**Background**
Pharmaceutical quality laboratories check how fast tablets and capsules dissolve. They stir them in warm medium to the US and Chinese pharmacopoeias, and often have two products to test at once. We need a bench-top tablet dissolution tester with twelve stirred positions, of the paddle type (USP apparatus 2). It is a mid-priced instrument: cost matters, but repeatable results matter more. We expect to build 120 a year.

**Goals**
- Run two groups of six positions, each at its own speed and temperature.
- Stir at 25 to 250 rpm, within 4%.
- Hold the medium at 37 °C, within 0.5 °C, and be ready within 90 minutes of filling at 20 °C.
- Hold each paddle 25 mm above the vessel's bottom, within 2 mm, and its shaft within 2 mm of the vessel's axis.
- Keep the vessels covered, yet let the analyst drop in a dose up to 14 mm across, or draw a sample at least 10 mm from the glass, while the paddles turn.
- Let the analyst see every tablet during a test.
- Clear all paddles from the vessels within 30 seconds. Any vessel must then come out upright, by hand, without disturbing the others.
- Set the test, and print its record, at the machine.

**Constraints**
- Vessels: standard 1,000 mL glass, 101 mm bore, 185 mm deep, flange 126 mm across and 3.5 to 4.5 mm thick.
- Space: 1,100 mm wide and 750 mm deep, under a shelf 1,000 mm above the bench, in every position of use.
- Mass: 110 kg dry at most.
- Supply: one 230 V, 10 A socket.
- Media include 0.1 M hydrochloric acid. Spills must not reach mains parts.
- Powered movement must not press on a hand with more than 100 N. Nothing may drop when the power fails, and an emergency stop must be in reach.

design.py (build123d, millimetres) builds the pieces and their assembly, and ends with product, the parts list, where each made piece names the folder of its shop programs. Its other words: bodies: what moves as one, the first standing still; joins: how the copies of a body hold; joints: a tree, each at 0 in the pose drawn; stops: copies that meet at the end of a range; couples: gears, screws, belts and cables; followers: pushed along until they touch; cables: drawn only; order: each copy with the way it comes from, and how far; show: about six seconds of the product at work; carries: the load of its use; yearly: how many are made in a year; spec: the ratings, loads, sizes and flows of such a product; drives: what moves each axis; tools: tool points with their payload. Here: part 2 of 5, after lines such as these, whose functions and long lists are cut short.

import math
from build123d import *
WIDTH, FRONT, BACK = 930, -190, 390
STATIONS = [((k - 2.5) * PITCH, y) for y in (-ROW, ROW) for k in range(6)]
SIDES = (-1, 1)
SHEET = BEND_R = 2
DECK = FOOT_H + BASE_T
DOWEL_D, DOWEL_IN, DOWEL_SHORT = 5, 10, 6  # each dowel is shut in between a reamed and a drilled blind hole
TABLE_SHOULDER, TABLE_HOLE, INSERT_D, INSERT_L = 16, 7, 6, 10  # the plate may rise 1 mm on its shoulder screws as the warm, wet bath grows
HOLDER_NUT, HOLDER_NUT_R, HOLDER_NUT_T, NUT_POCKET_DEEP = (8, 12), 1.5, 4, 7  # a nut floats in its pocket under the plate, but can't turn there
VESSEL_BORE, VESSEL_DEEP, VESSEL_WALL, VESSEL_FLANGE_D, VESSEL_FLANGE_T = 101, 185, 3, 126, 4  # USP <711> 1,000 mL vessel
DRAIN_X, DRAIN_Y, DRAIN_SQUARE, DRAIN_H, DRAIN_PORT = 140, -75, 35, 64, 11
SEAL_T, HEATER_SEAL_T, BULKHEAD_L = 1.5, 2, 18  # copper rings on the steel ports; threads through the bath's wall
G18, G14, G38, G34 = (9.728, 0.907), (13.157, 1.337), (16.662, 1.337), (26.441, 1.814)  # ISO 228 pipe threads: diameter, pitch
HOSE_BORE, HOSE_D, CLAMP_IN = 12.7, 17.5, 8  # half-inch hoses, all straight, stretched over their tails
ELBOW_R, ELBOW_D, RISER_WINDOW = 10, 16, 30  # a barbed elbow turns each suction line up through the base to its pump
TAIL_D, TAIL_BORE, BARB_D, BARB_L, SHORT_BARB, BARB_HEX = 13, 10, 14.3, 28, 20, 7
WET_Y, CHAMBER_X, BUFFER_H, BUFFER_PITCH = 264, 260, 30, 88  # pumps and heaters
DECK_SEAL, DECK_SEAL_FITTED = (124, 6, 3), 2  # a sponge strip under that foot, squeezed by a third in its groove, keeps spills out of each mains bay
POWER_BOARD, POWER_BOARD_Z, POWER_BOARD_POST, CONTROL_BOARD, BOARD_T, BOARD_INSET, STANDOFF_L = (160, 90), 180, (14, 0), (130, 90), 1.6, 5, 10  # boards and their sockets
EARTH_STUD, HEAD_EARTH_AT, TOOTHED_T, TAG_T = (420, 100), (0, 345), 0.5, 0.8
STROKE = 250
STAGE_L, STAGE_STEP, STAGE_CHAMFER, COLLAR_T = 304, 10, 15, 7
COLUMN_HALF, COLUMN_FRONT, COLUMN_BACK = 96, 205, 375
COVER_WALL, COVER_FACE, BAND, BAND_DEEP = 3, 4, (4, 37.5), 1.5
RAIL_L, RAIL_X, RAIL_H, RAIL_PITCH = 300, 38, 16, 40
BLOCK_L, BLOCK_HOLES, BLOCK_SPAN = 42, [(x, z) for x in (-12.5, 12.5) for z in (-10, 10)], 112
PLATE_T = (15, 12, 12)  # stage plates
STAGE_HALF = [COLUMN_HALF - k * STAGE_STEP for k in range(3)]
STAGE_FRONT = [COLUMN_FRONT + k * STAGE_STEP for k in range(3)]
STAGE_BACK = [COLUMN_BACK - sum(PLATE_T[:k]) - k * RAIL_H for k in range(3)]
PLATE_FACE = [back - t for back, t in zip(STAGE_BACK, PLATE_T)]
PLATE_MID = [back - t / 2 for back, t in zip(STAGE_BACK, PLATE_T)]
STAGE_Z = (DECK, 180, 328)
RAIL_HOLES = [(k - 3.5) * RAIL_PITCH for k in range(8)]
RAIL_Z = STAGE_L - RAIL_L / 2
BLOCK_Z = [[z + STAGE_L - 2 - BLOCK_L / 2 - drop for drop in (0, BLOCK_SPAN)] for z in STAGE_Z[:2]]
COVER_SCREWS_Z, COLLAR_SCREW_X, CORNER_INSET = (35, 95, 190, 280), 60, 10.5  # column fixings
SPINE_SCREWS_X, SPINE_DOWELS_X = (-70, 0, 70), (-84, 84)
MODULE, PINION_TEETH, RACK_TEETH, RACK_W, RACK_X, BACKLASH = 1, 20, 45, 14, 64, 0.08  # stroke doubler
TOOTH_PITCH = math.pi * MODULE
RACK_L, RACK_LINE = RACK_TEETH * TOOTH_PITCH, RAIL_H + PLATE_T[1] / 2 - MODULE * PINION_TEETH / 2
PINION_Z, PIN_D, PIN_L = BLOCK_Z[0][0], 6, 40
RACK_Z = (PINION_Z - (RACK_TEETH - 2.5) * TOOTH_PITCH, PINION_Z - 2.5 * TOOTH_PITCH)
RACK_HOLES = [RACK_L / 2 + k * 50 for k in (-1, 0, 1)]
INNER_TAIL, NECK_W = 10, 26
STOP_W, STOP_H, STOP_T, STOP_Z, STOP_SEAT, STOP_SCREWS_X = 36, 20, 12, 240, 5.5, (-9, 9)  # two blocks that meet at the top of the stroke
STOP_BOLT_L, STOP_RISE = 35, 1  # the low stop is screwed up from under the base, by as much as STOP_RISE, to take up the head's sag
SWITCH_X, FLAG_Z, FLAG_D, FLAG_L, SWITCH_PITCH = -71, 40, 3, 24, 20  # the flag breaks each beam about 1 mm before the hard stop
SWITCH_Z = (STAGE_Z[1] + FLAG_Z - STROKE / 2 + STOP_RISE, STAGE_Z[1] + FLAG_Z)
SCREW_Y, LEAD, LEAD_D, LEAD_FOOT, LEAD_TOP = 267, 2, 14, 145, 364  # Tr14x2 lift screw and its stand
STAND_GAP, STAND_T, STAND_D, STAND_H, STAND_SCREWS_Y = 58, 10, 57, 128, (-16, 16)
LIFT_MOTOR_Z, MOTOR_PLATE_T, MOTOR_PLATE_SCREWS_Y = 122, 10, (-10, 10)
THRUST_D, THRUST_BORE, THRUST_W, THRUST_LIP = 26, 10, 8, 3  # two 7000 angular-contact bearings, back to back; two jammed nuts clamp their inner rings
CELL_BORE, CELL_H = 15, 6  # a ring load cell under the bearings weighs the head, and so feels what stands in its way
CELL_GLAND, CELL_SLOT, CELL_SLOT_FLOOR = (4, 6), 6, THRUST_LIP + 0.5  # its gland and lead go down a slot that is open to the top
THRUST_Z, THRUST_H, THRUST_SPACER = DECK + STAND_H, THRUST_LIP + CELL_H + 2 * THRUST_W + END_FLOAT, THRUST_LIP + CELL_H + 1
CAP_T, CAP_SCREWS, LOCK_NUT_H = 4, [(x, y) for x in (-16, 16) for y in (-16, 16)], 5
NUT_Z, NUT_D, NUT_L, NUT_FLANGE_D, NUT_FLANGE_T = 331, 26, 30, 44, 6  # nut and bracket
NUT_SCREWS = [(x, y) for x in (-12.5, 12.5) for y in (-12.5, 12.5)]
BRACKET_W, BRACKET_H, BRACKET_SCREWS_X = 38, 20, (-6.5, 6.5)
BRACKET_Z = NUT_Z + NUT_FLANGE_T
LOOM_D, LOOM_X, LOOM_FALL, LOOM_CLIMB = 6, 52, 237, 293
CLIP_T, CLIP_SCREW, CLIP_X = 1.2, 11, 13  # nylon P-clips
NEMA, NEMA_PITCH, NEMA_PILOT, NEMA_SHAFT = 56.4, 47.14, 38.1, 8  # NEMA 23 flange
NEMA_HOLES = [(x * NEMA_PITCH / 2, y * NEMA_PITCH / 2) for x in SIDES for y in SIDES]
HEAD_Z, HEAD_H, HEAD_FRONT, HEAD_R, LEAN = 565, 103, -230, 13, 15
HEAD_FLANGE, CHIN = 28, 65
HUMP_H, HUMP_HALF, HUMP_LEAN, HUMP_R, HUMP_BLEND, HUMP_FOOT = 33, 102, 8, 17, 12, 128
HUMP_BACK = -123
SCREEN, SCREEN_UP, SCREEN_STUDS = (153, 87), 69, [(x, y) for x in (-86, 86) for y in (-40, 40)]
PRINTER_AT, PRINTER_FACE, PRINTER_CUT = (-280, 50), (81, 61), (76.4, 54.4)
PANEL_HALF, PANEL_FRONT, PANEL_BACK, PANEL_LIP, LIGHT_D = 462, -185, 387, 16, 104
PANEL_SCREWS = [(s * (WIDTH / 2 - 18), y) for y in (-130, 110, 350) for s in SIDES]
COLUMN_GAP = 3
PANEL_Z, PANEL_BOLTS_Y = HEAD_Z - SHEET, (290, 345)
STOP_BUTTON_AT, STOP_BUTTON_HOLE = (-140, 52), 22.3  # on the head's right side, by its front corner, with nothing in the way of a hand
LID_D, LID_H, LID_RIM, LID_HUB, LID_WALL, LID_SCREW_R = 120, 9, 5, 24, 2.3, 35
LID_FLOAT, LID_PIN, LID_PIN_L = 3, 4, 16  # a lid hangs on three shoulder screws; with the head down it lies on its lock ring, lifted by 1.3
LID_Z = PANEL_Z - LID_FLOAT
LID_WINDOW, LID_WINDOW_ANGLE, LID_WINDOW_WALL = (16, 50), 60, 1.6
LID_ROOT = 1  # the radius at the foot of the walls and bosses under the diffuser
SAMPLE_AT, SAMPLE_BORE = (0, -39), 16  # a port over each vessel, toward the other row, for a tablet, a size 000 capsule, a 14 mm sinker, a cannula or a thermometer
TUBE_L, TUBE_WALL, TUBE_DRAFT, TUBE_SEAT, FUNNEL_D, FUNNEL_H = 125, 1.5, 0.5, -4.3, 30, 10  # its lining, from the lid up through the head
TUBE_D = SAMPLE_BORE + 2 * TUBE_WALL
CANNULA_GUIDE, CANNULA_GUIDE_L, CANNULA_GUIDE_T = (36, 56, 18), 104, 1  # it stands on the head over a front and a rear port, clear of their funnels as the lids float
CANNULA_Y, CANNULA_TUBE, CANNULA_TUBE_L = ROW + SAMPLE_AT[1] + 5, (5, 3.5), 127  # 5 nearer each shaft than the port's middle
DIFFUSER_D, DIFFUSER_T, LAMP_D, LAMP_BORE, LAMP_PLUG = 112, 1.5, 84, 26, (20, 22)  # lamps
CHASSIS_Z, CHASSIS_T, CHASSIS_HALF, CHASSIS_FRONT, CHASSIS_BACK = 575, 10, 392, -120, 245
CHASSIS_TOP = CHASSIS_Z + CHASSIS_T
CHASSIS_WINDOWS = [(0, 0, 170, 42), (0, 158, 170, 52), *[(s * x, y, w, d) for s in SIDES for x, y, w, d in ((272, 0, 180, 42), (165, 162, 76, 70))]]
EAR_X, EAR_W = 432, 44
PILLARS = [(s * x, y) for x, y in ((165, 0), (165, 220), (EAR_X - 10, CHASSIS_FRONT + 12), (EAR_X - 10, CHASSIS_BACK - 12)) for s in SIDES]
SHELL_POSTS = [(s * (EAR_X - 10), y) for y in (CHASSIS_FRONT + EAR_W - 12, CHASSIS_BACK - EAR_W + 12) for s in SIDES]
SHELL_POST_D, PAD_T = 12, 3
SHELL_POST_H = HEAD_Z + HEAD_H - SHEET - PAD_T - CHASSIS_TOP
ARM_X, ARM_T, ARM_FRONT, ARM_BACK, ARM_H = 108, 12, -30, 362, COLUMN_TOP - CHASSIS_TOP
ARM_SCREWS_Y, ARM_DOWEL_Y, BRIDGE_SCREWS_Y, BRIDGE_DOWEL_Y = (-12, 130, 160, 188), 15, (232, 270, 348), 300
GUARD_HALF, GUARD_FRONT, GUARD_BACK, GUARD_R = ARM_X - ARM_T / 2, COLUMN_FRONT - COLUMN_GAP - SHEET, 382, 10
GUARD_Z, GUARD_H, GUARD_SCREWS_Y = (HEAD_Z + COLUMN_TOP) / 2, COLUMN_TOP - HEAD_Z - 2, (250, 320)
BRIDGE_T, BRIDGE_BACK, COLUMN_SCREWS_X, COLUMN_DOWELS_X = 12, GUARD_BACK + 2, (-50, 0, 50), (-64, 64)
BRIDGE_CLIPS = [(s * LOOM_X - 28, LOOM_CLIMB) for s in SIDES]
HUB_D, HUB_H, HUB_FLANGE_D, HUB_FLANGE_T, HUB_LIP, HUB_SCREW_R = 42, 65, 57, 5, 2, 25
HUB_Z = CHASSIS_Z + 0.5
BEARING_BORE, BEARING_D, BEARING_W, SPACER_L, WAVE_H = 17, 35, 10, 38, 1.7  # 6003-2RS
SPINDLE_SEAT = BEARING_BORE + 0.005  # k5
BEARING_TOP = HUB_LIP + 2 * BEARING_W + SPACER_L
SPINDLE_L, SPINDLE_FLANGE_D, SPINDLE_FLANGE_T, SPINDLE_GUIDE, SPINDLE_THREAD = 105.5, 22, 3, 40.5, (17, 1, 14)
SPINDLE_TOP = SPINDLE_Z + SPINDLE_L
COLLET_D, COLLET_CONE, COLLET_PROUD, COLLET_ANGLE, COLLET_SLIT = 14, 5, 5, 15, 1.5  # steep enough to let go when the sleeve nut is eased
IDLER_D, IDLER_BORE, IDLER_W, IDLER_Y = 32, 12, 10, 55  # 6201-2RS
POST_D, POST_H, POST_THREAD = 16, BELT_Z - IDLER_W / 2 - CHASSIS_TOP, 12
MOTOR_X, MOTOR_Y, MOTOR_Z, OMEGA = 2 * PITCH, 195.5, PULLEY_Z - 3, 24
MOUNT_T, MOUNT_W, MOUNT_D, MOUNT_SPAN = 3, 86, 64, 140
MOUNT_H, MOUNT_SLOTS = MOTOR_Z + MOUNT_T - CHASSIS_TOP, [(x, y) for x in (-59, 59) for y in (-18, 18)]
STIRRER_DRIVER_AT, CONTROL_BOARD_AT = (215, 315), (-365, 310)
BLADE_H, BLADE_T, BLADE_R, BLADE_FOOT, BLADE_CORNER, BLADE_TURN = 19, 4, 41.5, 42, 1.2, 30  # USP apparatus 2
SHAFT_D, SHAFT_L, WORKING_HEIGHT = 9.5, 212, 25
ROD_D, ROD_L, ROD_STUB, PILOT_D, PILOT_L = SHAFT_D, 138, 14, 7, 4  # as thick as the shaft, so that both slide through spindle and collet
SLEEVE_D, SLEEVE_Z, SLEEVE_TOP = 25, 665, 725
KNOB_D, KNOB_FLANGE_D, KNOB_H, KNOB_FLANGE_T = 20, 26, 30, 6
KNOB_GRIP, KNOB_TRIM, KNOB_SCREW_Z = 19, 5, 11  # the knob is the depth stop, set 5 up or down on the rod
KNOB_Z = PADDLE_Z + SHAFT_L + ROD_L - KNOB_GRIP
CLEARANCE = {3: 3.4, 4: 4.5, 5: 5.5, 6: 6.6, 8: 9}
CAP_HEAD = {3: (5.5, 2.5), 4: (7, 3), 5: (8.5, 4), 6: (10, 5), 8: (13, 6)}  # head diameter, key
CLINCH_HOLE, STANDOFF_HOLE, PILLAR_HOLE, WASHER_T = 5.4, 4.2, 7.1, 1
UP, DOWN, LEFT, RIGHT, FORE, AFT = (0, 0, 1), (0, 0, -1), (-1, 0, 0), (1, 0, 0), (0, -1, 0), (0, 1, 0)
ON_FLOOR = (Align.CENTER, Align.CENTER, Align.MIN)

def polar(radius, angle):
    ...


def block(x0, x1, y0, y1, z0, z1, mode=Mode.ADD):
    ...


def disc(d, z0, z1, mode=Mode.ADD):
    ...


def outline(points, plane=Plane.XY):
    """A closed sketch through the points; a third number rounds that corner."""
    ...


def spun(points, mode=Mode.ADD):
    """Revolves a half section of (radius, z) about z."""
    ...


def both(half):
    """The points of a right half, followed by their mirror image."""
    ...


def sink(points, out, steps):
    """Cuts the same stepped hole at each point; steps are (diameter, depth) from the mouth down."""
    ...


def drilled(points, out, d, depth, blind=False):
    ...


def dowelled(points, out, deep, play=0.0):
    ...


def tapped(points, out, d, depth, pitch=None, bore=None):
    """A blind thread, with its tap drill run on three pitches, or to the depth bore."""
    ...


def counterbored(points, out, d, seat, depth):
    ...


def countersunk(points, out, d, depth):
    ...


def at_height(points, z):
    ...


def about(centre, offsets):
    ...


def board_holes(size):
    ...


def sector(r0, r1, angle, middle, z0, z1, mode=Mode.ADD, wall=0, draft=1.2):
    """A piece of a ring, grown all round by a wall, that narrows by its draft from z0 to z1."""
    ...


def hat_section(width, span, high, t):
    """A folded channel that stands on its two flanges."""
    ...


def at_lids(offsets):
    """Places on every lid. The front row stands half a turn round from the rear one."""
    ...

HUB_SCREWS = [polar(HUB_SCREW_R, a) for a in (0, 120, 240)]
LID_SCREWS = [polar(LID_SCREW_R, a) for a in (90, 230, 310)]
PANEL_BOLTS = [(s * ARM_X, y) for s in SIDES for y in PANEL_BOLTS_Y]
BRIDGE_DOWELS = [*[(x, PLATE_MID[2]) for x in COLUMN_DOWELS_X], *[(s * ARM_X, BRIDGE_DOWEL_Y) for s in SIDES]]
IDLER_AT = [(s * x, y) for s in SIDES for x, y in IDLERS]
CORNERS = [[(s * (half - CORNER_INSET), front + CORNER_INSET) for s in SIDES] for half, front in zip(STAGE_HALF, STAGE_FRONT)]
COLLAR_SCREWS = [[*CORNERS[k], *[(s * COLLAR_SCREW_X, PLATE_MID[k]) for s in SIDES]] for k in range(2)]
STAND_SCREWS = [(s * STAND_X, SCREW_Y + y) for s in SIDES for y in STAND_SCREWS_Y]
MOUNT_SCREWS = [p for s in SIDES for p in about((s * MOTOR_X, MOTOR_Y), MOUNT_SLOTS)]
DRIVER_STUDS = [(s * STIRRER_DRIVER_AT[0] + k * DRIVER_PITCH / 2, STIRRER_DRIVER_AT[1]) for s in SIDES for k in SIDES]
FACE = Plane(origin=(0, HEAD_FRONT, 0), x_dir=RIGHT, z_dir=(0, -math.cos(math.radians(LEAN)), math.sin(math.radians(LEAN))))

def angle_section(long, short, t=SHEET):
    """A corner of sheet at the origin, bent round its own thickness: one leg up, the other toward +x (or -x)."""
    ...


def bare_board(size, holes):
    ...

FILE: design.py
def make_controller_board():
    return bare_board(CONTROL_BOARD, board_holes(CONTROL_BOARD))


# ================================================================ column
def stage_face(k):
    """The right half of a stage's front, with its sunk band, out to the side."""
    half, front = STAGE_HALF[k], STAGE_FRONT[k]
    return [(BAND[0], front), (BAND[0] + 2, front + BAND_DEEP), (BAND[1] - 2, front + BAND_DEEP), (BAND[1], front), (half - STAGE_CHAMFER, front), (half, front + STAGE_CHAMFER)]


def cover(k):
    """An extruded channel that closes a stage and stiffens its plate; the thick corners take screws."""
    half = STAGE_HALF[k]
    with BuildPart() as channel:
        extrude(outline(cover_section(k)), amount=STAGE_L, dir=UP)
        for s in SIDES:
            countersunk([(s * half, PLATE_MID[k], z) for z in COVER_SCREWS_Z], (s, 0, 0), 3, COVER_WALL)
        tapped(at_height(CORNERS[k], STAGE_L), UP, 4 if k == 2 else 3, 12)
        if k == 0:
            tapped(at_height(CORNERS[k], 0), DOWN, 4, 12)
    return channel.part


def cover_section(k):
    half, front, back = STAGE_HALF[k], STAGE_FRONT[k], STAGE_BACK[k]
    return both([*stage_face(k), (half, back), (half - COVER_WALL, back), (half - COVER_WALL, front + 24), (half - 27 + COVER_FACE, front + COVER_FACE)])


def make_outer_cover():
    return cover(0)


def make_middle_cover():
    return cover(1)


def make_inner_cover():
    return cover(2)


def collar(k):
    half, front, back = STAGE_HALF[k + 1] + 1, STAGE_FRONT[k + 1] - 1, STAGE_BACK[k + 1] + 1
    with BuildPart() as frame:
        extrude(outline(both([*stage_face(k), (STAGE_HALF[k], STAGE_BACK[k])])), amount=COLLAR_T, dir=UP)
        extrude(outline(both([(half - STAGE_CHAMFER - 0.5, front, 4), (half, front + STAGE_CHAMFER + 0.5, 4), (half, back, 2)])), amount=COLLAR_T, dir=UP, mode=Mode.SUBTRACT)
        countersunk(at_height(COLLAR_SCREWS[k], COLLAR_T), UP, 3, COLLAR_T)
    return frame.part


def make_outer_collar():
    return collar(0)


def make_middle_collar():
    return collar(1)


def stage_plate(k, foot=0):
    """What the three stage plates share: cover screws in the edges, rails on the front, blocks on the back."""
    half = STAGE_HALF[k] - COVER_WALL
    with BuildPart() as plate:
        block(-half, half, PLATE_FACE[k], STAGE_BACK[k], foot, STAGE_L)
        for s in SIDES:
            tapped([(s * half, PLATE_MID[k], z) for z in COVER_SCREWS_Z], (s, 0, 0), 3, 8)
        if k < 2:
            tapped([(s * RAIL_X, PLATE_FACE[k], RAIL_Z + z) for s in SIDES for z in RAIL_HOLES], FORE, 3, 7.5)
            tapped(at_height(COLLAR_SCREWS[k][2:], STAGE_L), UP, 3, 10)
        if k > 0:
            counterbored([(s * RAIL_X + x, PLATE_FACE[k], z + dz - STAGE_Z[k]) for s in SIDES for z in BLOCK_Z[k - 1] for x, dz in BLOCK_HOLES], FORE, 3, 5.5, PLATE_T[k])
    return plate.part


def make_spine():
    with BuildPart() as spine:
        add(stage_plate(0))
        tapped([(x, PLATE_MID[0], 0) for x in SPINE_SCREWS_X], DOWN, 8, 18)
        dowelled([(x, PLATE_MID[0], 0) for x in SPINE_DOWELS_X], DOWN, DOWEL_IN, 0.1)
        drilled([(x, PLATE_FACE[0], STOP_Z + STOP_H / 2 - DECK) for x in STOP_SCREWS_X], FORE, 5, PLATE_T[0])
        counterbored([(RACK_X, STAGE_BACK[0], RACK_Z[0] + z - DECK) for z in RACK_HOLES], AFT, 4, 8, PLATE_T[0])
        tapped([(SWITCH_X + s * SWITCH_PITCH / 2, PLATE_FACE[0], z - DECK) for s in SIDES for z in SWITCH_Z], FORE, 3, 7.5)
    return spine.part


def make_middle_plate():
    pinion = PINION_Z - STAGE_Z[1]
    with BuildPart() as plate:
        add(stage_plate(1))
        with BuildSketch(Plane.XZ.offset(-STAGE_BACK[1])):
            with Locations((RACK_X, pinion)):
                RectangleRounded(RACK_W + 0.6, 32, 3.5)
        extrude(amount=PLATE_T[1], mode=Mode.SUBTRACT)
        drilled([(STAGE_HALF[1] - COVER_WALL, PLATE_MID[1], pinion)], RIGHT, PIN_D, PIN_L + 1, blind=True)  # the cover shuts the pin in
        counterbored([(x, STAGE_BACK[1], BRACKET_Z + BRACKET_H / 2 - STAGE_Z[1]) for x in BRACKET_SCREWS_X], AFT, 6, 6, PLATE_T[1])
        drilled([(x, STAGE_BACK[1], STOP_Z - STOP_H / 2 - STAGE_Z[1]) for x in STOP_SCREWS_X], AFT, 5, PLATE_T[1])
        drilled([(SWITCH_X, STAGE_BACK[1], FLAG_Z)], AFT, FLAG_D, PLATE_T[1])
    return plate.part


def make_inner_plate():
    slot = BRACKET_Z + BRACKET_H + STROKE / 2 + 5 - STAGE_Z[2]
    with BuildPart() as plate:
        add(stage_plate(2, -INNER_TAIL))
        extrude(outline(both([(NECK_W / 2 + 2, -INNER_TAIL), (NECK_W / 2 + 2, slot, 7)]), Plane.XZ.offset(-STAGE_BACK[2])), amount=PLATE_T[2], dir=FORE, mode=Mode.SUBTRACT)  # for the nut bracket; it stays inside the middle stage
        counterbored([(RACK_X, PLATE_FACE[2], RACK_Z[1] + z - STAGE_Z[2]) for z in RACK_HOLES], FORE, 4, 5, PLATE_T[2])
        tapped([(x, PLATE_MID[2], STAGE_L) for x in COLUMN_SCREWS_X], UP, 6, 15)
        dowelled([(x, PLATE_MID[2], STAGE_L) for x in COLUMN_DOWELS_X], UP, DOWEL_IN, 0.1)
    return plate.part


def make_lift_stop():
    with BuildPart() as stop:
        Box(STOP_W, STOP_H, STOP_T, align=ON_FLOOR)
        counterbored([(x, 0, STOP_T) for x in STOP_SCREWS_X], UP, 5, STOP_SEAT, STOP_T)
    return stop.part


def make_rack():
    """Its back lies on y = 0, the teeth point to +y."""
    lean = math.tan(math.radians(20))
    with BuildPart() as rack:
        block(-RACK_W / 2, RACK_W / 2, 0, RACK_LINE + MODULE, 0, RACK_L)
        with BuildSketch(Plane.YZ):
            with Locations(*[(RACK_LINE, (k + 0.5) * TOOTH_PITCH) for k in range(RACK_TEETH)]):
                gap = TOOTH_PITCH / 4 + BACKLASH / 2
                Polygon((-1.25 * MODULE, 1.25 * MODULE * lean - gap), (1.1 * MODULE, -gap - 1.1 * MODULE * lean), (1.1 * MODULE, gap + 1.1 * MODULE * lean), (-1.25 * MODULE, gap - 1.25 * MODULE * lean), align=None)
        extrude(amount=RACK_W, both=True, mode=Mode.SUBTRACT)
        tapped([(0, 0, z) for z in RACK_HOLES], FORE, 4, 6, bore=7.5)
    return rack.part


def make_pinion():
    pitch_r = MODULE * PINION_TEETH / 2
    base_r, root_r = pitch_r * math.cos(math.radians(20)), pitch_r - 1.25 * MODULE

    def flank(r):
        """Half the angle of an involute tooth at a radius."""
        at = math.acos(min(base_r / r, 1))
        return math.degrees((TOOTH_PITCH / 4 - BACKLASH / 2) / pitch_r + math.tan(math.radians(20)) - math.radians(20) - math.tan(at) + at)

    radii = [base_r + (pitch_r + MODULE - base_r) * k / 4 for k in range(5)]
    with BuildPart() as pinion:
        with BuildSketch() as tooth:
            with BuildLine():
                for s in SIDES:
                    Spline(*[polar(r, s * flank(r)) for r in radii])
                    Polyline((0, 0), polar(base_r, s * flank(base_r)))
                ThreePointArc(*[polar(radii[-1], s * flank(radii[-1])) for s in (-1, 0, 1)])
            make_face()
            one = tooth.face()
            Circle(root_r)
            with PolarLocations(0, PINION_TEETH):
                add(one)
            Circle(PIN_D / 2 + 0.025, mode=Mode.SUBTRACT)
        extrude(amount=RACK_W)
    return pinion.part


def make_stand_cheek():
    with BuildPart() as cheek:
        Box(STAND_T, STAND_D, STAND_H, align=ON_FLOOR)
        tapped([(0, y, 0) for y in STAND_SCREWS_Y], DOWN, 5, 12)
        tapped([(0, y, STAND_H) for y in STAND_SCREWS_Y], UP, 5, 12)
        drilled([(STAND_T / 2, y, LIFT_MOTOR_Z + MOTOR_PLATE_T / 2 - DECK) for y in MOTOR_PLATE_SCREWS_Y], RIGHT, CLEARANCE[4], STAND_T)
    return cheek.part


def make_motor_plate():
    with BuildPart() as plate:
        Box(STAND_GAP, STAND_D, MOTOR_PLATE_T, align=ON_FLOOR)
        sink([(0, 0, 0)], DOWN, [(NEMA_PILOT + 1.1, 0), (NEMA_PILOT + 0.1, 0.5), (NEMA_PILOT + 0.1, MOTOR_PLATE_T)])  # NEMA 23 pilot
        drilled(at_height(NEMA_HOLES, 0), DOWN, 4, MOTOR_PLATE_T)
        for s in SIDES:
            tapped([(s * STAND_GAP / 2, y, MOTOR_PLATE_T / 2) for y in MOTOR_PLATE_SCREWS_Y], (s, 0, 0), 4, 7, bore=8.5)
    return plate.part


def bearing_housing():
    with BuildPart() as housing:
        Box(STAND_GAP + 2 * STAND_T, STAND_D, THRUST_H, align=ON_FLOOR)
        sink([(0, 0, THRUST_H)], UP, [(THRUST_D + 1, 0), (THRUST_D, 0.5), (THRUST_D, THRUST_H - THRUST_LIP), (CELL_BORE + 1, THRUST_H - THRUST_LIP), (CELL_BORE + 1, THRUST_H)])
        drilled([(x, y - SCREW_Y, THRUST_H) for x, y in STAND_SCREWS], UP, CLEARANCE[5], THRUST_H)
        tapped(at_height(CAP_SCREWS, THRUST_H), UP, 3, 8)
        tapped([(s * (CLIP_X + CLIP_SCREW), -STAND_D / 2, THRUST_H / 2) for s in SIDES], FORE, 4, 9)
    return housing.part


def make_bearing_block():
    with BuildPart() as housing:
        add(bearing_housing())
        block(-STAND_GAP / 2 - STAND_T, 0, -CELL_SLOT / 2, CELL_SLOT / 2, CELL_SLOT_FLOOR, THRUST_H, Mode.SUBTRACT)
    return housing.part


def make_bearing_cap():
    """It seats on the block alone, and catches the bearings only if the screw is pulled up."""
    with BuildPart() as cap:
        with BuildSketch():
            RectangleRounded(42, 42, 4)
            Circle(11, mode=Mode.SUBTRACT)
            with Locations(*CAP_SCREWS):
                Circle(CLEARANCE[3] / 2, mode=Mode.SUBTRACT)
        extrude(amount=CAP_T)
    return cap.part


def make_nut_bracket():
    reach = PLATE_FACE[1] - SCREW_Y
    with BuildPart() as bracket:
        extrude(outline(both([(BRACKET_W / 2, -BRACKET_W / 2, 4), (BRACKET_W / 2, BRACKET_W / 2), (NECK_W / 2, BRACKET_W / 2 + 7, 12), (NECK_W / 2, reach)])), amount=BRACKET_H, dir=UP)
        sink([(0, 0, 0)], DOWN, [(NUT_D + 1.2, 0), (NUT_D + 0.2, 0.5), (NUT_D + 0.2, BRACKET_H)])
        drilled(at_height(NUT_SCREWS, 0), DOWN, CLEARANCE[4], BRACKET_H)
        tapped([(x, reach, BRACKET_H / 2) for x in BRACKET_SCREWS_X], AFT, 6, 16)
    return bracket.part


# ================================================================ head chassis
def make_head_plate():
    gap, front, back = GUARD_HALF + 0.5, CHASSIS_FRONT + EAR_W, CHASSIS_BACK - EAR_W
    with BuildPart() as plate:
        extrude(outline(both([(EAR_X, CHASSIS_FRONT, 8), (EAR_X, front, 8), (CHASSIS_HALF, front, 8), (CHASSIS_HALF, back, 8), (EAR_X, back, 8), (EAR_X, CHASSIS_BACK, 8),
                              (gap, CHASSIS_BACK), (gap, GUARD_FRONT - 0.5, GUARD_R)])), amount=CHASSIS_T, dir=UP)
        with BuildSketch():
            for x, y, w, d in (*CHASSIS_WINDOWS, *[(s * MOTOR_X, MOTOR_Y, 68, 74) for s in SIDES]):
                with Locations((x, y)):
                    RectangleRounded(w, d, 8)
        extrude(amount=CHASSIS_T, mode=Mode.SUBTRACT)
        sink(at_height(STATIONS, CHASSIS_T), UP, [(HUB_D + 1, 0), (HUB_D, 0.5), (HUB_D, CHASSIS_T)])
        for d, points in (
                (3, at_lids(LID_SCREWS)), (TUBE_D + 1.5, at_lids([SAMPLE_AT])),
                (4, [*[p for c in STATIONS for p in about(c, HUB_SCREWS)], *MOUNT_SCREWS]),
                (CLEARANCE[4], PILLARS), (CLEARANCE[6], [(s * ARM_X, y) for s in SIDES for y in ARM_SCREWS_Y])):
            drilled(at_height(points, CHASSIS_T), UP, d, CHASSIS_T)
        countersunk(at_height([*IDLER_AT, *SHELL_POSTS], 0), DOWN, 6, CHASSIS_T)
        dowelled([(s * ARM_X, ARM_DOWEL_Y, CHASSIS_T) for s in SIDES], UP, DOWEL_SHORT)
    return plate.part


def make_head_arm():
    with BuildPart() as arm:
        extrude(outline([(ARM_FRONT, 0), (ARM_BACK, 0), (ARM_BACK, ARM_H), (130, ARM_H), (ARM_FRONT, 22)], Plane.YZ), amount=ARM_T / 2, both=True)
        tapped([(0, y, 0) for y in ARM_SCREWS_Y], DOWN, 6, 13)
        tapped([(0, y, ARM_H) for y in BRIDGE_SCREWS_Y], UP, 6, 15)
        tapped([(0, y, 0) for y in PANEL_BOLTS_Y], DOWN, 5, 15)
        dowelled([(0, ARM_DOWEL_Y, 0)], DOWN, DOWEL_IN, 0.1)
        dowelled([(0, BRIDGE_DOWEL_Y, ARM_H)], UP, DOWEL_IN, 0.1)
        drilled([(ARM_T / 2, y, GUARD_Z - CHASSIS_TOP) for y in GUARD_SCREWS_Y], RIGHT, 4, ARM_T)
    return arm.part


def make_column_guard():
    """Two of them and the bridge box in the column's opening, so that no finger reaches the belts from below."""
    with BuildPart() as guard:
        extrude(outline([(0.5, 0), (GUARD_HALF, 0, GUARD_R), (GUARD_HALF, GUARD_BACK - GUARD_FRONT), (GUARD_HALF - SHEET, GUARD_BACK - GUARD_FRONT),
                         (GUARD_HALF - SHEET, SHEET, GUARD_R - SHEET), (0.5, SHEET)]), amount=GUARD_H / 2, both=True)
        drilled([(GUARD_HALF, y - GUARD_FRONT, 0) for y in GUARD_SCREWS_Y], RIGHT, CLEARANCE[4], SHEET)
    return guard.part


def make_shell_post():
    """Four of them carry the shell's top on rubber pads, so that a hand on the shell doesn't load the under panel."""
    with BuildPart() as post:
        disc(SHELL_POST_D, 0, SHELL_POST_H)
        tapped([(0, 0, 0)], DOWN, 6, POST_THREAD)
    return post.part


def make_bridge():
    with BuildPart() as bridge:
        with BuildSketch():
            with Locations((0, (GUARD_FRONT + BRIDGE_BACK) / 2)):
                RectangleRounded(2 * ARM_X + ARM_T, BRIDGE_BACK - GUARD_FRONT, 5)
            with Locations(*[(s * LOOM_X - 5, LOOM_CLIMB - 3) for s in SIDES]):  # the looms' plugs pass through
                RectangleRounded(28, 20, 6.5, mode=Mode.SUBTRACT)
        extrude(amount=BRIDGE_T)
        for d, points in (
                (CLEARANCE[6], [*[(s * ARM_X, y) for s in SIDES for y in BRIDGE_SCREWS_Y], *[(x, PLATE_MID[2]) for x in COLUMN_SCREWS_X]]),
                (CLEARANCE[4], CORNERS[2]), (4, [HEAD_EARTH_AT, *[(x, y - CLIP_SCREW) for x, y in BRIDGE_CLIPS]])):
            drilled(at_height(points, BRIDGE_T), UP, d, BRIDGE_T)
        dowelled(at_height(BRIDGE_DOWELS, 0), DOWN, DOWEL_SHORT)
    return bridge.part


def make_hub():
    r, seat, flange, groove = HUB_D / 2, BEARING_D / 2, CHASSIS_TOP - HUB_Z, BEARING_TOP + WAVE_H
    with BuildPart() as hub:
        spun([(15, 0), (r - 0.525, 0), (r - 0.025, 0.5), (r - 0.025, flange), (HUB_FLANGE_D / 2, flange), (HUB_FLANGE_D / 2, flange + HUB_FLANGE_T), (r, flange + HUB_FLANGE_T),
              (r, HUB_H - 0.5), (r - 0.5, HUB_H), (seat + 0.5, HUB_H), (seat, HUB_H - 0.5), (seat, HUB_LIP), (15, HUB_LIP)])
        disc(37, groove - 0.1, groove + 1.5, Mode.SUBTRACT)  # groove for a DIN 472 circlip 35 x 1.5
        drilled(at_height(HUB_SCREWS, flange + HUB_FLANGE_T), UP, CLEARANCE[4], HUB_FLANGE_T)
    return hub.part


def collet_radius(depth):
    return COLLET_D / 2 - depth * math.tan(math.radians(COLLET_ANGLE))


def make_spindle(stock=0.0):
    """The bearing seat is ground; stock is what the lathe leaves on it."""
    r, (thread, pitch, length), top = SPINDLE_SEAT / 2 + stock, SPINDLE_THREAD, SPINDLE_L
    groove, relief, guide, way = SPINDLE_FLANGE_T + BEARING_TOP - HUB_LIP, top - length - 3, SHAFT_D / 2 + 0.025, ROD_D / 2 + 0.25
    cone = (COLLET_D / 2 - way) / math.tan(math.radians(COLLET_ANGLE))
    with BuildPart() as spindle:
        spun([(guide + 0.5, 0), (SPINDLE_FLANGE_D / 2, 0), (SPINDLE_FLANGE_D / 2, SPINDLE_FLANGE_T), (r, SPINDLE_FLANGE_T),
              (r, groove), (8.1, groove), (8.1, groove + 1.1), (r, groove + 1.1),  # groove for a DIN 471 circlip 17 x 1
              (r, relief), (thread / 2 - 0.8, relief), (thread / 2 - 0.8, top - length), (thread / 2, top - length), (thread / 2, top - 0.7), (thread / 2 - 0.7, top),
              (COLLET_D / 2, top), (way, top - cone), (way, SPINDLE_GUIDE), (guide, SPINDLE_GUIDE), (guide, 0.5)])
    return spindle.part


def make_spacer():
    with BuildPart() as spacer:
        disc(21, 0, SPACER_L)
        disc(BEARING_BORE + 0.2, 0, SPACER_L, Mode.SUBTRACT)
    return spacer.part


def make_collet():
    """A slit cone, drawn as the sleeve nut has closed it on the rod."""
    with BuildPart() as collet:
        spun([(ROD_D / 2, -COLLET_CONE), (collet_radius(COLLET_CONE), -COLLET_CONE), (COLLET_D / 2, 0), (COLLET_D / 2, COLLET_PROUD), (ROD_D / 2, COLLET_PROUD)])
        block(0, COLLET_D, -COLLET_SLIT / 2, COLLET_SLIT / 2, -COLLET_CONE, COLLET_PROUD, Mode.SUBTRACT)
    return collet.part


def make_sleeve_nut():
    r, top, thread = SLEEVE_D / 2, SLEEVE_TOP - SLEEVE_Z, SPINDLE_THREAD[0] / 2
    seat, floor = SPINDLE_TOP + COLLET_PROUD - SLEEVE_Z, KNOB_Z - SLEEVE_Z
    with BuildPart() as sleeve:
        spun([(thread, 0), (r - 0.5, 0), (r, 0.5), (r, top - 1), (r - 1, top), (KNOB_D / 2 + 0.2, top), (KNOB_D / 2 + 0.2, floor), (ROD_D / 2 + 0.25, floor), (ROD_D / 2 + 0.25, seat),
              (thread - 0.5, seat), (thread - 0.5, seat - 2.5), (thread, seat - 2.5)])
    return sleeve.part


def make_knob():
    r, flange = KNOB_D / 2, KNOB_FLANGE_D / 2
    with BuildPart() as knob:
        spun([(0, 0), (r - 0.5, 0), (r, 0.5), (r, KNOB_H - KNOB_FLANGE_T - 2), (flange, KNOB_H - KNOB_FLANGE_T + 1, 2), (flange, KNOB_H, 2.5), (0, KNOB_H)])
        drilled([(0, 0, 0)], DOWN, ROD_D + 0.1, KNOB_GRIP + KNOB_TRIM, blind=True)
        drilled([(0, r, KNOB_SCREW_Z)], AFT, 4, r)
    return knob.part


def make_drive_rod():
    """A paddle screws onto its M6 stud by hand, and the pilot keeps the two in line."""
    r, pilot, thread = ROD_D / 2, PILOT_D / 2 - 0.015, -PILOT_L - 2
    with BuildPart() as rod:
        spun([(0, -ROD_STUB), (2.3, -ROD_STUB), (3, 0.7 - ROD_STUB), (3, thread), (2.3, thread), (2.3, -PILOT_L), (pilot, -PILOT_L), (pilot, 0),
              (r - 0.3, 0), (r, 0.3), (r, ROD_L - 0.5), (r - 0.5, ROD_L), (0, ROD_L)])
    return rod.part


def make_paddle_shaft():
    with BuildPart() as shaft:
        spun([(0, 0), (SHAFT_D / 2, 0), (SHAFT_D / 2, SHAFT_L - 0.3), (SHAFT_D / 2 - 0.3, SHAFT_L), (0, SHAFT_L)])
        tapped([(0, 0, SHAFT_L)], UP, 6, ROD_STUB + 2)
        drilled([(0, 0, SHAFT_L)], UP, PILOT_D, PILOT_L + 1)
        block(-SHAFT_D, SHAFT_D, -BLADE_T / 2 - 0.05, BLADE_T / 2 + 0.05, 0, BLADE_H, Mode.SUBTRACT)
    return shaft.part


def make_blade():
    with BuildPart() as blade:
        with BuildSketch(Plane.XZ) as shape:
            with Locations((0, math.sqrt(BLADE_R ** 2 - (BLADE_FOOT / 2) ** 2))):
                Circle(BLADE_R)
            Rectangle(2 * BLADE_R, BLADE_H, align=(Align.CENTER, Align.MIN), mode=Mode.INTERSECT)
            fillet(shape.vertices().group_by(Axis.Y)[-1], BLADE_CORNER)
        extrude(amount=BLADE_T / 2, both=True)
    return blade.part


def make_idler_post():
    r, seat, groove = POST_D / 2, IDLER_BORE / 2, POST_H + IDLER_W
    with BuildPart() as post:
        spun([(0, 0), (r, 0), (r, POST_H), (seat, POST_H), (seat, groove), (5.75, groove), (5.75, groove + 1.1), (seat, groove + 1.1),  # DIN 471 groove
              (seat, groove + 2.5), (seat - 0.5, groove + 3), (0, groove + 3)])
        tapped([(0, 0, 0)], DOWN, 6, POST_THREAD)
        drilled([(r, 0, 30)], RIGHT, 4.5, POST_D)  # for a tommy bar
    return post.part


def make_motor_bracket():
    """Slots let the motor slide back to tension the belt."""
    t = MOUNT_T
    with BuildPart() as bracket:
        extrude(outline(hat_section(MOUNT_W, MOUNT_SPAN, MOUNT_H, t), Plane.XZ), amount=MOUNT_D / 2, both=True)
        drilled([(0, 0, MOUNT_H)], UP, NEMA_PILOT + 0.3, t)  # NEMA 23 pilot
        drilled(at_height(NEMA_HOLES, MOUNT_H), UP, CLINCH_HOLE, t)
        with BuildSketch():
            with Locations(*MOUNT_SLOTS):
                SlotOverall(14, CLEARANCE[4], rotation=90)
        extrude(amount=t, mode=Mode.SUBTRACT)
    return bracket.part


# ================================================================ lids and lamps
LID_BOSS, LID_SEAT = 4, CHASSIS_Z - BOARD_T - LID_PIN_L - LID_Z
LID_INSIDE = [(DIFFUSER_D / 2 + 0.3, 0), (DIFFUSER_D / 2 + 0.3, -DIFFUSER_T), (LID_D / 2 - 6, -DIFFUSER_T), (LID_D / 2 - 6.1, LID_WALL - LID_RIM - 0.8), (LID_HUB / 2 + 0.1, LID_WALL - LID_H)]
TUBE_THROAT = SAMPLE_BORE / 2 + (TUBE_L - FUNNEL_H) * math.tan(math.radians(TUBE_DRAFT))

TUBE_INSIDE = [(FUNNEL_D / 2 - TUBE_WALL, 0), (TUBE_THROAT, FUNNEL_H), (SAMPLE_BORE / 2, TUBE_L)]


def lid_windows(mode, wall=0):
    for middle in (0, 180):
        sector(*LID_WINDOW, LID_WINDOW_ANGLE, middle, -LID_H, -DIFFUSER_T, mode, wall)


def make_lid():
    """A shallow cone that closes a vessel when the head is down. Its two lit windows are walled up to the diffuser, which is cemented on, so that it wipes clean."""
    r, hub, boss, pin, seat = LID_D / 2, LID_HUB / 2, 5.2, LID_PIN + 0.3, -DIFFUSER_T - TUBE_SEAT
    with BuildPart() as hollow:
        spun([(0, 0), *LID_INSIDE, (hub, -DIFFUSER_T), (hub - 1.6, -DIFFUSER_T), (hub - 1.7, LID_WALL - LID_H), (0, LID_WALL - LID_H)])
        lid_windows(Mode.SUBTRACT, LID_WINDOW_WALL)
        with Locations((*SAMPLE_AT, -LID_H)):
            Cone(TUBE_D / 2 + 2.3, TUBE_D / 2 + 2.1, LID_H - DIFFUSER_T, align=ON_FLOOR, mode=Mode.SUBTRACT)
        with Locations(*at_height(LID_SCREWS, -6)):
            Cone(boss + 0.1, boss, 6, align=ON_FLOOR, mode=Mode.SUBTRACT)
        floor = hollow.faces().filter_by(GeomType.CONE).sort_by(SortBy.AREA)[-1]
        fillet(floor.edges().filter_by(GeomType.LINE, reverse=True), LID_ROOT)
    with BuildPart() as lid:
        spun([(6, -LID_H), (hub, -LID_H), (r, -LID_RIM, 2), (r, 0), (6.15, 0)])
        add(hollow.part, mode=Mode.SUBTRACT)
        with Locations(*LID_SCREWS):
            Cone(boss, boss - 0.1, LID_BOSS, align=ON_FLOOR)
        sink(at_height(LID_SCREWS, -LID_H), DOWN, [(7.8, 0), (7.5, LID_H + LID_SEAT), (pin + 0.15, LID_H + LID_SEAT), (pin, LID_H + LID_BOSS)])
        sink([(*SAMPLE_AT, -DIFFUSER_T)], UP, [(TUBE_D + 0.4, 0), (TUBE_D + 0.3, seat), (SAMPLE_BORE, seat), (SAMPLE_BORE + 0.2, LID_H)])
        lid_windows(Mode.SUBTRACT)
    return lid.part


def make_port_tube():
    """It stands in the lid's socket, funnel up, and lifts out for washing."""
    with BuildPart() as tube:
        spun([*TUBE_INSIDE, (TUBE_D / 2 - 0.4, TUBE_L), (TUBE_D / 2, TUBE_L - 0.4), (TUBE_THROAT + TUBE_WALL, FUNNEL_H), (FUNNEL_D / 2, 0)])
    return tube.part


def make_cannula_guide():
    """Its two tubes hang in a front and a rear port, so that it can't turn; a cannula's hub stops on its top."""
    with BuildPart() as guide:
        extrude(outline(hat_section(*CANNULA_GUIDE, CANNULA_GUIDE_T), Plane.XZ), amount=CANNULA_GUIDE_L / 2, both=True)
        drilled([(0, s * CANNULA_Y, CANNULA_GUIDE[2]) for s in SIDES], UP, CANNULA_TUBE[0], CANNULA_GUIDE_T)
    return guide.part


def make_vapour_washer():
    """It lies loose in the lid's hub, and keeps steam from the bearings."""
    with BuildPart() as washer:
        disc(LID_HUB - 4, 0, 5)
        disc(SHAFT_D + 0.2, 0, 5, Mode.SUBTRACT)
    return washer.part


def make_diffuser():
    with BuildPart() as diffuser:
        with BuildSketch():
            Circle(DIFFUSER_D / 2)
            Circle(6, mode=Mode.SUBTRACT)
            with Locations(*LID_SCREWS):
                Circle(5.4, mode=Mode.SUBTRACT)
            with Locations(SAMPLE_AT):
                Circle(TUBE_D / 2 + 0.5, mode=Mode.SUBTRACT)
        extrude(amount=DIFFUSER_T)
    return diffuser.part


def make_lamp_board():
    """It is fitted face down."""
    with BuildPart() as board:
        with BuildSketch():
            Circle(LAMP_D / 2)
            Circle(LAMP_BORE / 2, mode=Mode.SUBTRACT)
            with Locations(*[(x, -y) for x, y in LID_SCREWS]):
                Circle(1.6, mode=Mode.SUBTRACT)
            with Locations((SAMPLE_AT[0], -SAMPLE_AT[1])):
                Circle(TUBE_D / 2 + 1, mode=Mode.SUBTRACT)
        extrude(amount=BOARD_T)
    return board.part


# ================================================================ head shell
def behind_face(z):
    """The y of the front sheet's back at a height above the head's underside."""
    return HEAD_FRONT + SHEET / math.cos(math.radians(LEAN)) + z * math.tan(math.radians(LEAN))


def hump_side(inset=0.0, stretch=1.0):
    """The two rounded corners of the hump's right side, from the foot up."""
    shift = inset * math.tan(math.radians(45 - HUMP_LEAN / 2))
    return [(HUMP_HALF - shift, (HEAD_H - inset) * stretch, HUMP_BLEND + inset), (HUMP_HALF - HUMP_H * math.tan(math.radians(HUMP_LEAN)) - shift, (HEAD_H + HUMP_H - inset) * stretch, HUMP_R - inset)]


def make_head_front():
    stretch, half = 1 / math.cos(math.radians(LEAN)), WIDTH / 2
    start = (BEND_R + SHEET) * math.tan(math.radians(45 + LEAN / 2))
    up, back = polar(start + 1, 90 - LEAN), polar(SHEET, -LEAN)
    with BuildPart() as front:
        extrude(outline(both([(half, start), (half, HEAD_H * stretch, HEAD_R), *hump_side(stretch=stretch)]), FACE), amount=SHEET, dir=-FACE.z_dir)
        extrude(outline([(HEAD_FRONT + up[0], up[1]), (HEAD_FRONT, 0, BEND_R + SHEET), (HEAD_FRONT + CHIN, 0), (HEAD_FRONT + CHIN, SHEET), (behind_face(SHEET), SHEET, BEND_R),
                         (HEAD_FRONT + up[0] + back[0], up[1] + back[1])], Plane.YZ), amount=half, both=True)
        with BuildSketch(FACE):
            with Locations((0, SCREEN_UP)):
                Rectangle(*SCREEN)
            with Locations(PRINTER_AT):
                Rectangle(*PRINTER_CUT)
        extrude(amount=-SHEET, mode=Mode.SUBTRACT)
    return front.part


def make_head_wrap():
    half, chin, relief = WIDTH / 2, HEAD_FRONT + CHIN, BEND_R + 2 * SHEET
    with BuildPart() as wrap:
        extrude(outline(both([(half - SHEET, HEAD_H - SHEET, HEAD_R - SHEET), (half - SHEET, SHEET, BEND_R), (half - HEAD_FLANGE, SHEET), (half - HEAD_FLANGE, 0), (half, 0, BEND_R + SHEET), (half, HEAD_H, HEAD_R)]),
                        Plane.XZ.offset(-HEAD_FRONT)), amount=BACK - SHEET - HEAD_FRONT, dir=AFT)
        block(-half, half, HEAD_FRONT, chin + 2, 0, relief, Mode.SUBTRACT)
        for s in SIDES:  # the sides stand on the front's chin
            block(s * half, s * (half - SHEET), HEAD_FRONT, chin, SHEET, relief)
        extrude(outline([(HEAD_FRONT, 0), (chin, 0), (chin, SHEET), (behind_face(SHEET), SHEET, BEND_R), (behind_face(HEAD_H), HEAD_H - SHEET), (behind_face(HEAD_H), HEAD_H), (HEAD_FRONT, HEAD_H)], Plane.YZ),
                amount=WIDTH, both=True, mode=Mode.SUBTRACT)  # cut back to the leaning front; the level parts end square
        block(-HUMP_FOOT, HUMP_FOOT, HEAD_FRONT, HUMP_BACK, HEAD_H - SHEET, HEAD_H, Mode.SUBTRACT)
        drilled(at_height(STATIONS, HEAD_H), UP, KNOB_FLANGE_D + 2, SHEET)  # the shell lifts off over the knobs
        drilled(at_height(at_lids([SAMPLE_AT]), HEAD_H), UP, TUBE_D + 3.5, SHEET)
        drilled([(half, *STOP_BUTTON_AT)], RIGHT, STOP_BUTTON_HOLE, SHEET)
        drilled(at_height(PANEL_SCREWS, SHEET), UP, CLINCH_HOLE, SHEET)
    return wrap.part


def make_head_back():
    with BuildPart() as back:
        with BuildSketch(Plane.XZ):
            add(outline(both([(WIDTH / 2, 0, BEND_R + SHEET), (WIDTH / 2, HEAD_H, HEAD_R)])))
            with Locations(*[(s * STIRRER_DRIVER_AT[0], HEAD_H / 2) for s in SIDES]):  # vents
                with GridLocations(10, 1, 16, 1):
                    SlotOverall(50, 4, rotation=90, mode=Mode.SUBTRACT)
        extrude(amount=SHEET)
    return back.part


def make_hump():
    """Its outer skin is cut back to the leaning front, and thickened inward."""
    with BuildPart() as form:
        extrude(outline(both([(HUMP_FOOT, HEAD_H - SHEET), (HUMP_FOOT, HEAD_H), *hump_side()]), Plane.XZ.offset(-HEAD_FRONT)), amount=HUMP_BACK - SHEET - HEAD_FRONT, dir=AFT)
        split(bisect_by=FACE.offset(-SHEET), keep=Keep.BOTTOM)
    with BuildPart() as hump:
        add(Solid.thicken(Shell([face for face in form.faces() if face.normal_at().Z > 0.1 and abs(face.normal_at().Y) < 0.01]), -SHEET))
    return hump.part


def make_hump_back():
    with BuildPart() as back:
        extrude(outline(both([(HUMP_FOOT, HEAD_H - SHEET), (HUMP_FOOT, HEAD_H), *hump_side()]), Plane.XZ), amount=SHEET, dir=FORE)
    return back.part


def make_under_panel():
    gap, bend = COLUMN_HALF + COLUMN_GAP, BEND_R + SHEET
    lip = WIDTH / 2 - HEAD_FLANGE - 4
    with BuildPart() as panel:
        extrude(outline(both([(PANEL_HALF, PANEL_FRONT, 3), (PANEL_HALF, PANEL_BACK, 3), (lip + 2, PANEL_BACK), (lip + 2, PANEL_BACK - bend - 2), (lip, PANEL_BACK - bend - 2), (lip, PANEL_BACK - bend),
                              (gap, PANEL_BACK - bend), (gap, COLUMN_FRONT - COLUMN_GAP, 4)])), amount=SHEET, dir=UP)
        for s in SIDES:
            extrude(outline([(PANEL_BACK + p[0], *p[1:]) for p in angle_section(PANEL_LIP, -bend - 1)], Plane.YZ.offset(s * gap)), amount=lip - gap, dir=(s, 0, 0))
        for d, points in ((LIGHT_D, STATIONS), (CLEARANCE[4], PANEL_SCREWS), (CLEARANCE[5], PANEL_BOLTS), (PILLAR_HOLE, PILLARS), (4, DRIVER_STUDS),
                          (STANDOFF_HOLE, about(CONTROL_BOARD_AT, board_holes(CONTROL_BOARD)))):
            drilled(at_height(points, SHEET), UP, d, SHEET)
    return panel.part


# ================================================================ standard parts
def hexagon(flats, z0, z1, mode=Mode.ADD):
    with BuildSketch(Plane.XY.offset(z0)) as shape:
        RegularPolygon(flats / 2, 6, major_radius=False)
    extrude(shape.sketch, amount=z1 - z0, mode=mode)


def ring_part(d, bore, high):
    with BuildPart() as ring:
        disc(d, 0, high)
        disc(bore, 0, high, Mode.SUBTRACT)
    return ring.part


def bearing_ring(bore, d, width, outer):
    """One ring of a ball bearing. Balls and seals are drawn as one with the outer ring, and run in the inner ring's groove."""
    gap, ball = 0.05 * outer, 0.15 * (d - bore)
    land, rim, lead = (bore + 0.32 * (d - bore)) / 2, (d if outer else bore) / 2, -0.3 if outer else 0.3
    with BuildPart() as ring:
        spun([(land + gap, 0), (rim + lead, 0), (rim, 0.3), (rim, width - 0.3), (rim + lead, width), (land + gap, width)])
        with Locations((0, 0, width / 2)):
            Torus(land + ball - 0.4, ball - gap, mode=Mode.ADD if outer else Mode.SUBTRACT)
    return ring.part


def cap_screw(d, length):
    head, key = CAP_HEAD[d]
    with BuildPart() as screw:
        disc(head, 0, d)
        disc(d, -length, 0)
        hexagon(key, d / 2, d, Mode.SUBTRACT)
    return screw.part


def button_screw(d, length):
    with BuildPart() as screw:
        spun([(0, -length), (d / 2, -length), (d / 2, 0), (0.95 * d, 0), (0.95 * d, 0.1 * d), (0.75 * d, 0.38 * d), (0.4 * d, 0.55 * d), (0, 0.55 * d)])
        hexagon(0.62 * d, 0.15 * d, d, Mode.SUBTRACT)
    return screw.part


def countersunk_screw(d, length):
    with BuildPart() as screw:
        spun([(0, -length), (d / 2, -length), (d / 2, -0.62 * d), (1.12 * d, 0), (0, 0)])
        hexagon(0.66 * d, -0.45 * d, 0, Mode.SUBTRACT)
    return screw.part


def shoulder_screw(d, length, thread, reach):
    """Its shoulder seats on z = 0."""
    head, neck = CAP_HEAD[thread + 1][0], 0.38 * thread
    with BuildPart() as screw:
        spun([(0, -reach), (thread / 2, -reach), (thread / 2, -thread / 2), (neck, -thread / 2), (neck, 0), (d / 2, 0), (d / 2, length), (head / 2, length), (head / 2, length + 0.75 * d), (0, length + 0.75 * d)])
        hexagon(d / 2, length + 0.35 * d, length + d, Mode.SUBTRACT)
    return screw.part


def tapping_screw(d, length):
    with BuildPart() as screw:
        spun([(0, -length), (0.1 * d, -length), (d / 2, 0.8 * d - length), (d / 2, 0), (0.95 * d, 0), (0.95 * d, 0.48 * d), (0.62 * d, 0.83 * d), (0, 0.83 * d)])
    return screw.part


def nut(d, flats, high):
    with BuildPart() as part:
        hexagon(flats, 0, high)
        disc(d, 0, high, Mode.SUBTRACT)
    return part.part


def pin(d, length):
    with BuildPart() as part:
        spun([(0, 0), (d / 2 - 0.3, 0), (d / 2, 0.8), (d / 2, length - 0.8), (d / 2 - 0.3, length), (0, length)])
    return part.part


def clinch_nut():
    with BuildPart() as part:
        spun([(2, -0.9), (CLINCH_HOLE / 2, -0.9), (CLINCH_HOLE / 2, 0), (3.95, 0), (3.95, 2), (2, 2)])
    return part.part


def make_holder_nut():
    """Its bearing face lies on z = 0."""
    with BuildPart() as part:
        with BuildSketch():
            RectangleRounded(*HOLDER_NUT, HOLDER_NUT_R)
            Circle(1.5, mode=Mode.SUBTRACT)
        extrude(amount=-HOLDER_NUT_T)
    return part.part


def make_insert():
    with BuildPart() as insert:
        disc(INSERT_D, -INSERT_L, 0)
        disc(5, -INSERT_L, 0, Mode.SUBTRACT)
    return insert.part


def circlip(d, bore, thick):
    with BuildPart() as clip:
        add(ring_part(d, bore, thick))
        block(0, d, -0.08 * d, 0.08 * d, 0, thick, Mode.SUBTRACT)
    return clip.part


def make_wave_washer():
    """As fitted, where it preloads the bearings with 60 N; free, it is 3 high."""
    rise = (WAVE_H - 0.4) / 2
    inner, outer = (Edge.make_spline([(*polar(r, a), rise + rise * math.cos(math.radians(3 * a))) for a in range(0, 360, 10)], periodic=True) for r in (14.5, 17.3))
    with BuildPart() as washer:
        extrude(Face.make_surface_from_curves(inner, outer), amount=0.4, dir=UP)
    return washer.part


def make_foot():
    with BuildPart() as foot:
        spun([(0, 0), (20, 0), (20, 6, 2), (9, 14), (5, 14), (5, DECK - 1), (0, DECK - 1)])
        hexagon(14, 14, 19)
    return foot.part


def make_stop_bolt():
    with BuildPart() as bolt:
        hexagon(10, 0, 4)
        disc(6, -STOP_BOLT_L, 0)
    return bolt.part


def make_weld_stud():
    with BuildPart() as stud:
        disc(4.5, 0, 0.8)
        disc(3, 0, 12)
    return stud.part


def make_shell_pad():
    with BuildPart() as pad:
        spun([(0, 0), (5, 0), (4.2, -PAD_T), (0, -PAD_T)])
    return pad.part


def make_flag_pin():
    with BuildPart() as part:
        add(ring_part(FLAG_D, 1.8, FLAG_L))
        block(-0.15, 0.15, 0, FLAG_D, 0, FLAG_L, Mode.SUBTRACT)
    return part.part


def make_earth_washer():
    with BuildPart() as washer:
        with BuildSketch():
            Circle(4)
            Circle(2.15, mode=Mode.SUBTRACT)
            with PolarLocations(4, 10):
                Rectangle(1.6, 0.6, mode=Mode.SUBTRACT)
        extrude(amount=TOOTHED_T)
    return washer.part


def make_deck_seal():
    with BuildPart() as strip:
        Box(*DECK_SEAL, align=ON_FLOOR)
    return strip.part


def make_grommet():
    """The panel's outer face lies on z = 0."""
    with BuildPart() as grommet:
        spun([(6, 2, 0.4), (10.5, 2, 0.8), (10.5, 0, 0.8), (8, 0), (8, -SHEET), (10.5, -SHEET, 0.8), (10.5, -SHEET - 2, 0.8), (6, -SHEET - 2, 0.4)])
    return grommet.part


def make_breather():
    with BuildPart() as cap:
        spun([(0, -6), (5.5, -6), (6.4, -SHEET - 0.4), (6, -SHEET), (6, 0), (10, 0), (10, 20, 8), (0, 20)])
        disc(9.6, -6, 12, Mode.SUBTRACT)
    return cap.part


# ================================================================ bought units
def make_vessel():
    """Its rim lies on z = 0."""
    r, centre = VESSEL_BORE / 2, VESSEL_BORE / 2 - VESSEL_DEEP
    with BuildPart() as vessel:
        with BuildSketch(Plane.XZ):
            with BuildLine():
                Polyline((r, centre), (r, 0), (VESSEL_FLANGE_D / 2, 0), (VESSEL_FLANGE_D / 2, -VESSEL_FLANGE_T), (r + VESSEL_WALL, -VESSEL_FLANGE_T), (r + VESSEL_WALL, centre))
                CenterArc((0, centre), r, 270, 90)
                CenterArc((0, centre), r + VESSEL_WALL, 270, 90)
                Line((0, -VESSEL_DEEP), (0, -VESSEL_DEEP - VESSEL_WALL))
            make_face()
        revolve(axis=Axis.Z)
    return vessel.part


def barb(foot, length):
    """Half section of a hose tail that starts at a height: a plain neck, then five barbs."""
    r, neck, pitch = TAIL_D / 2, foot + 0.2 * length, 0.16 * length
    return [(0, foot), (r, foot), *[(x, neck + k * pitch) for k in range(5) for x in (r, BARB_D / 2)], (r - 0.1, foot + length), (0, foot + length)]


def hose_tail(thread, flats, length):
    with BuildPart() as tail:
        disc(G38[0], -thread, 0)
        hexagon(flats, 0, BARB_HEX)
        spun(barb(BARB_HEX, length))
        disc(TAIL_BORE, -thread, BARB_HEX + length, Mode.SUBTRACT)
    return tail.part


def make_port_plug():
    with BuildPart() as plug:
        disc(G38[0], -12, 0)
        disc(22, 0, 3)
        hexagon(8, -4.5, 3, Mode.SUBTRACT)
    return plug.part


def make_hose_clamp():
    with BuildPart() as clamp:
        disc(HOSE_D + 1, 0, 7)
        block(0, HOSE_D / 2 + 4, -3, 3, 0, 7)
        disc(HOSE_D - 0.3, 0, 7, Mode.SUBTRACT)
    return clamp.part


TAIL_FOOT = SEAL_T + BARB_HEX + 1
SUCTION_START, SUCTION_END = DRAIN_Y + DRAIN_SQUARE / 2 + TAIL_FOOT, WET_Y - ELBOW_R - 1
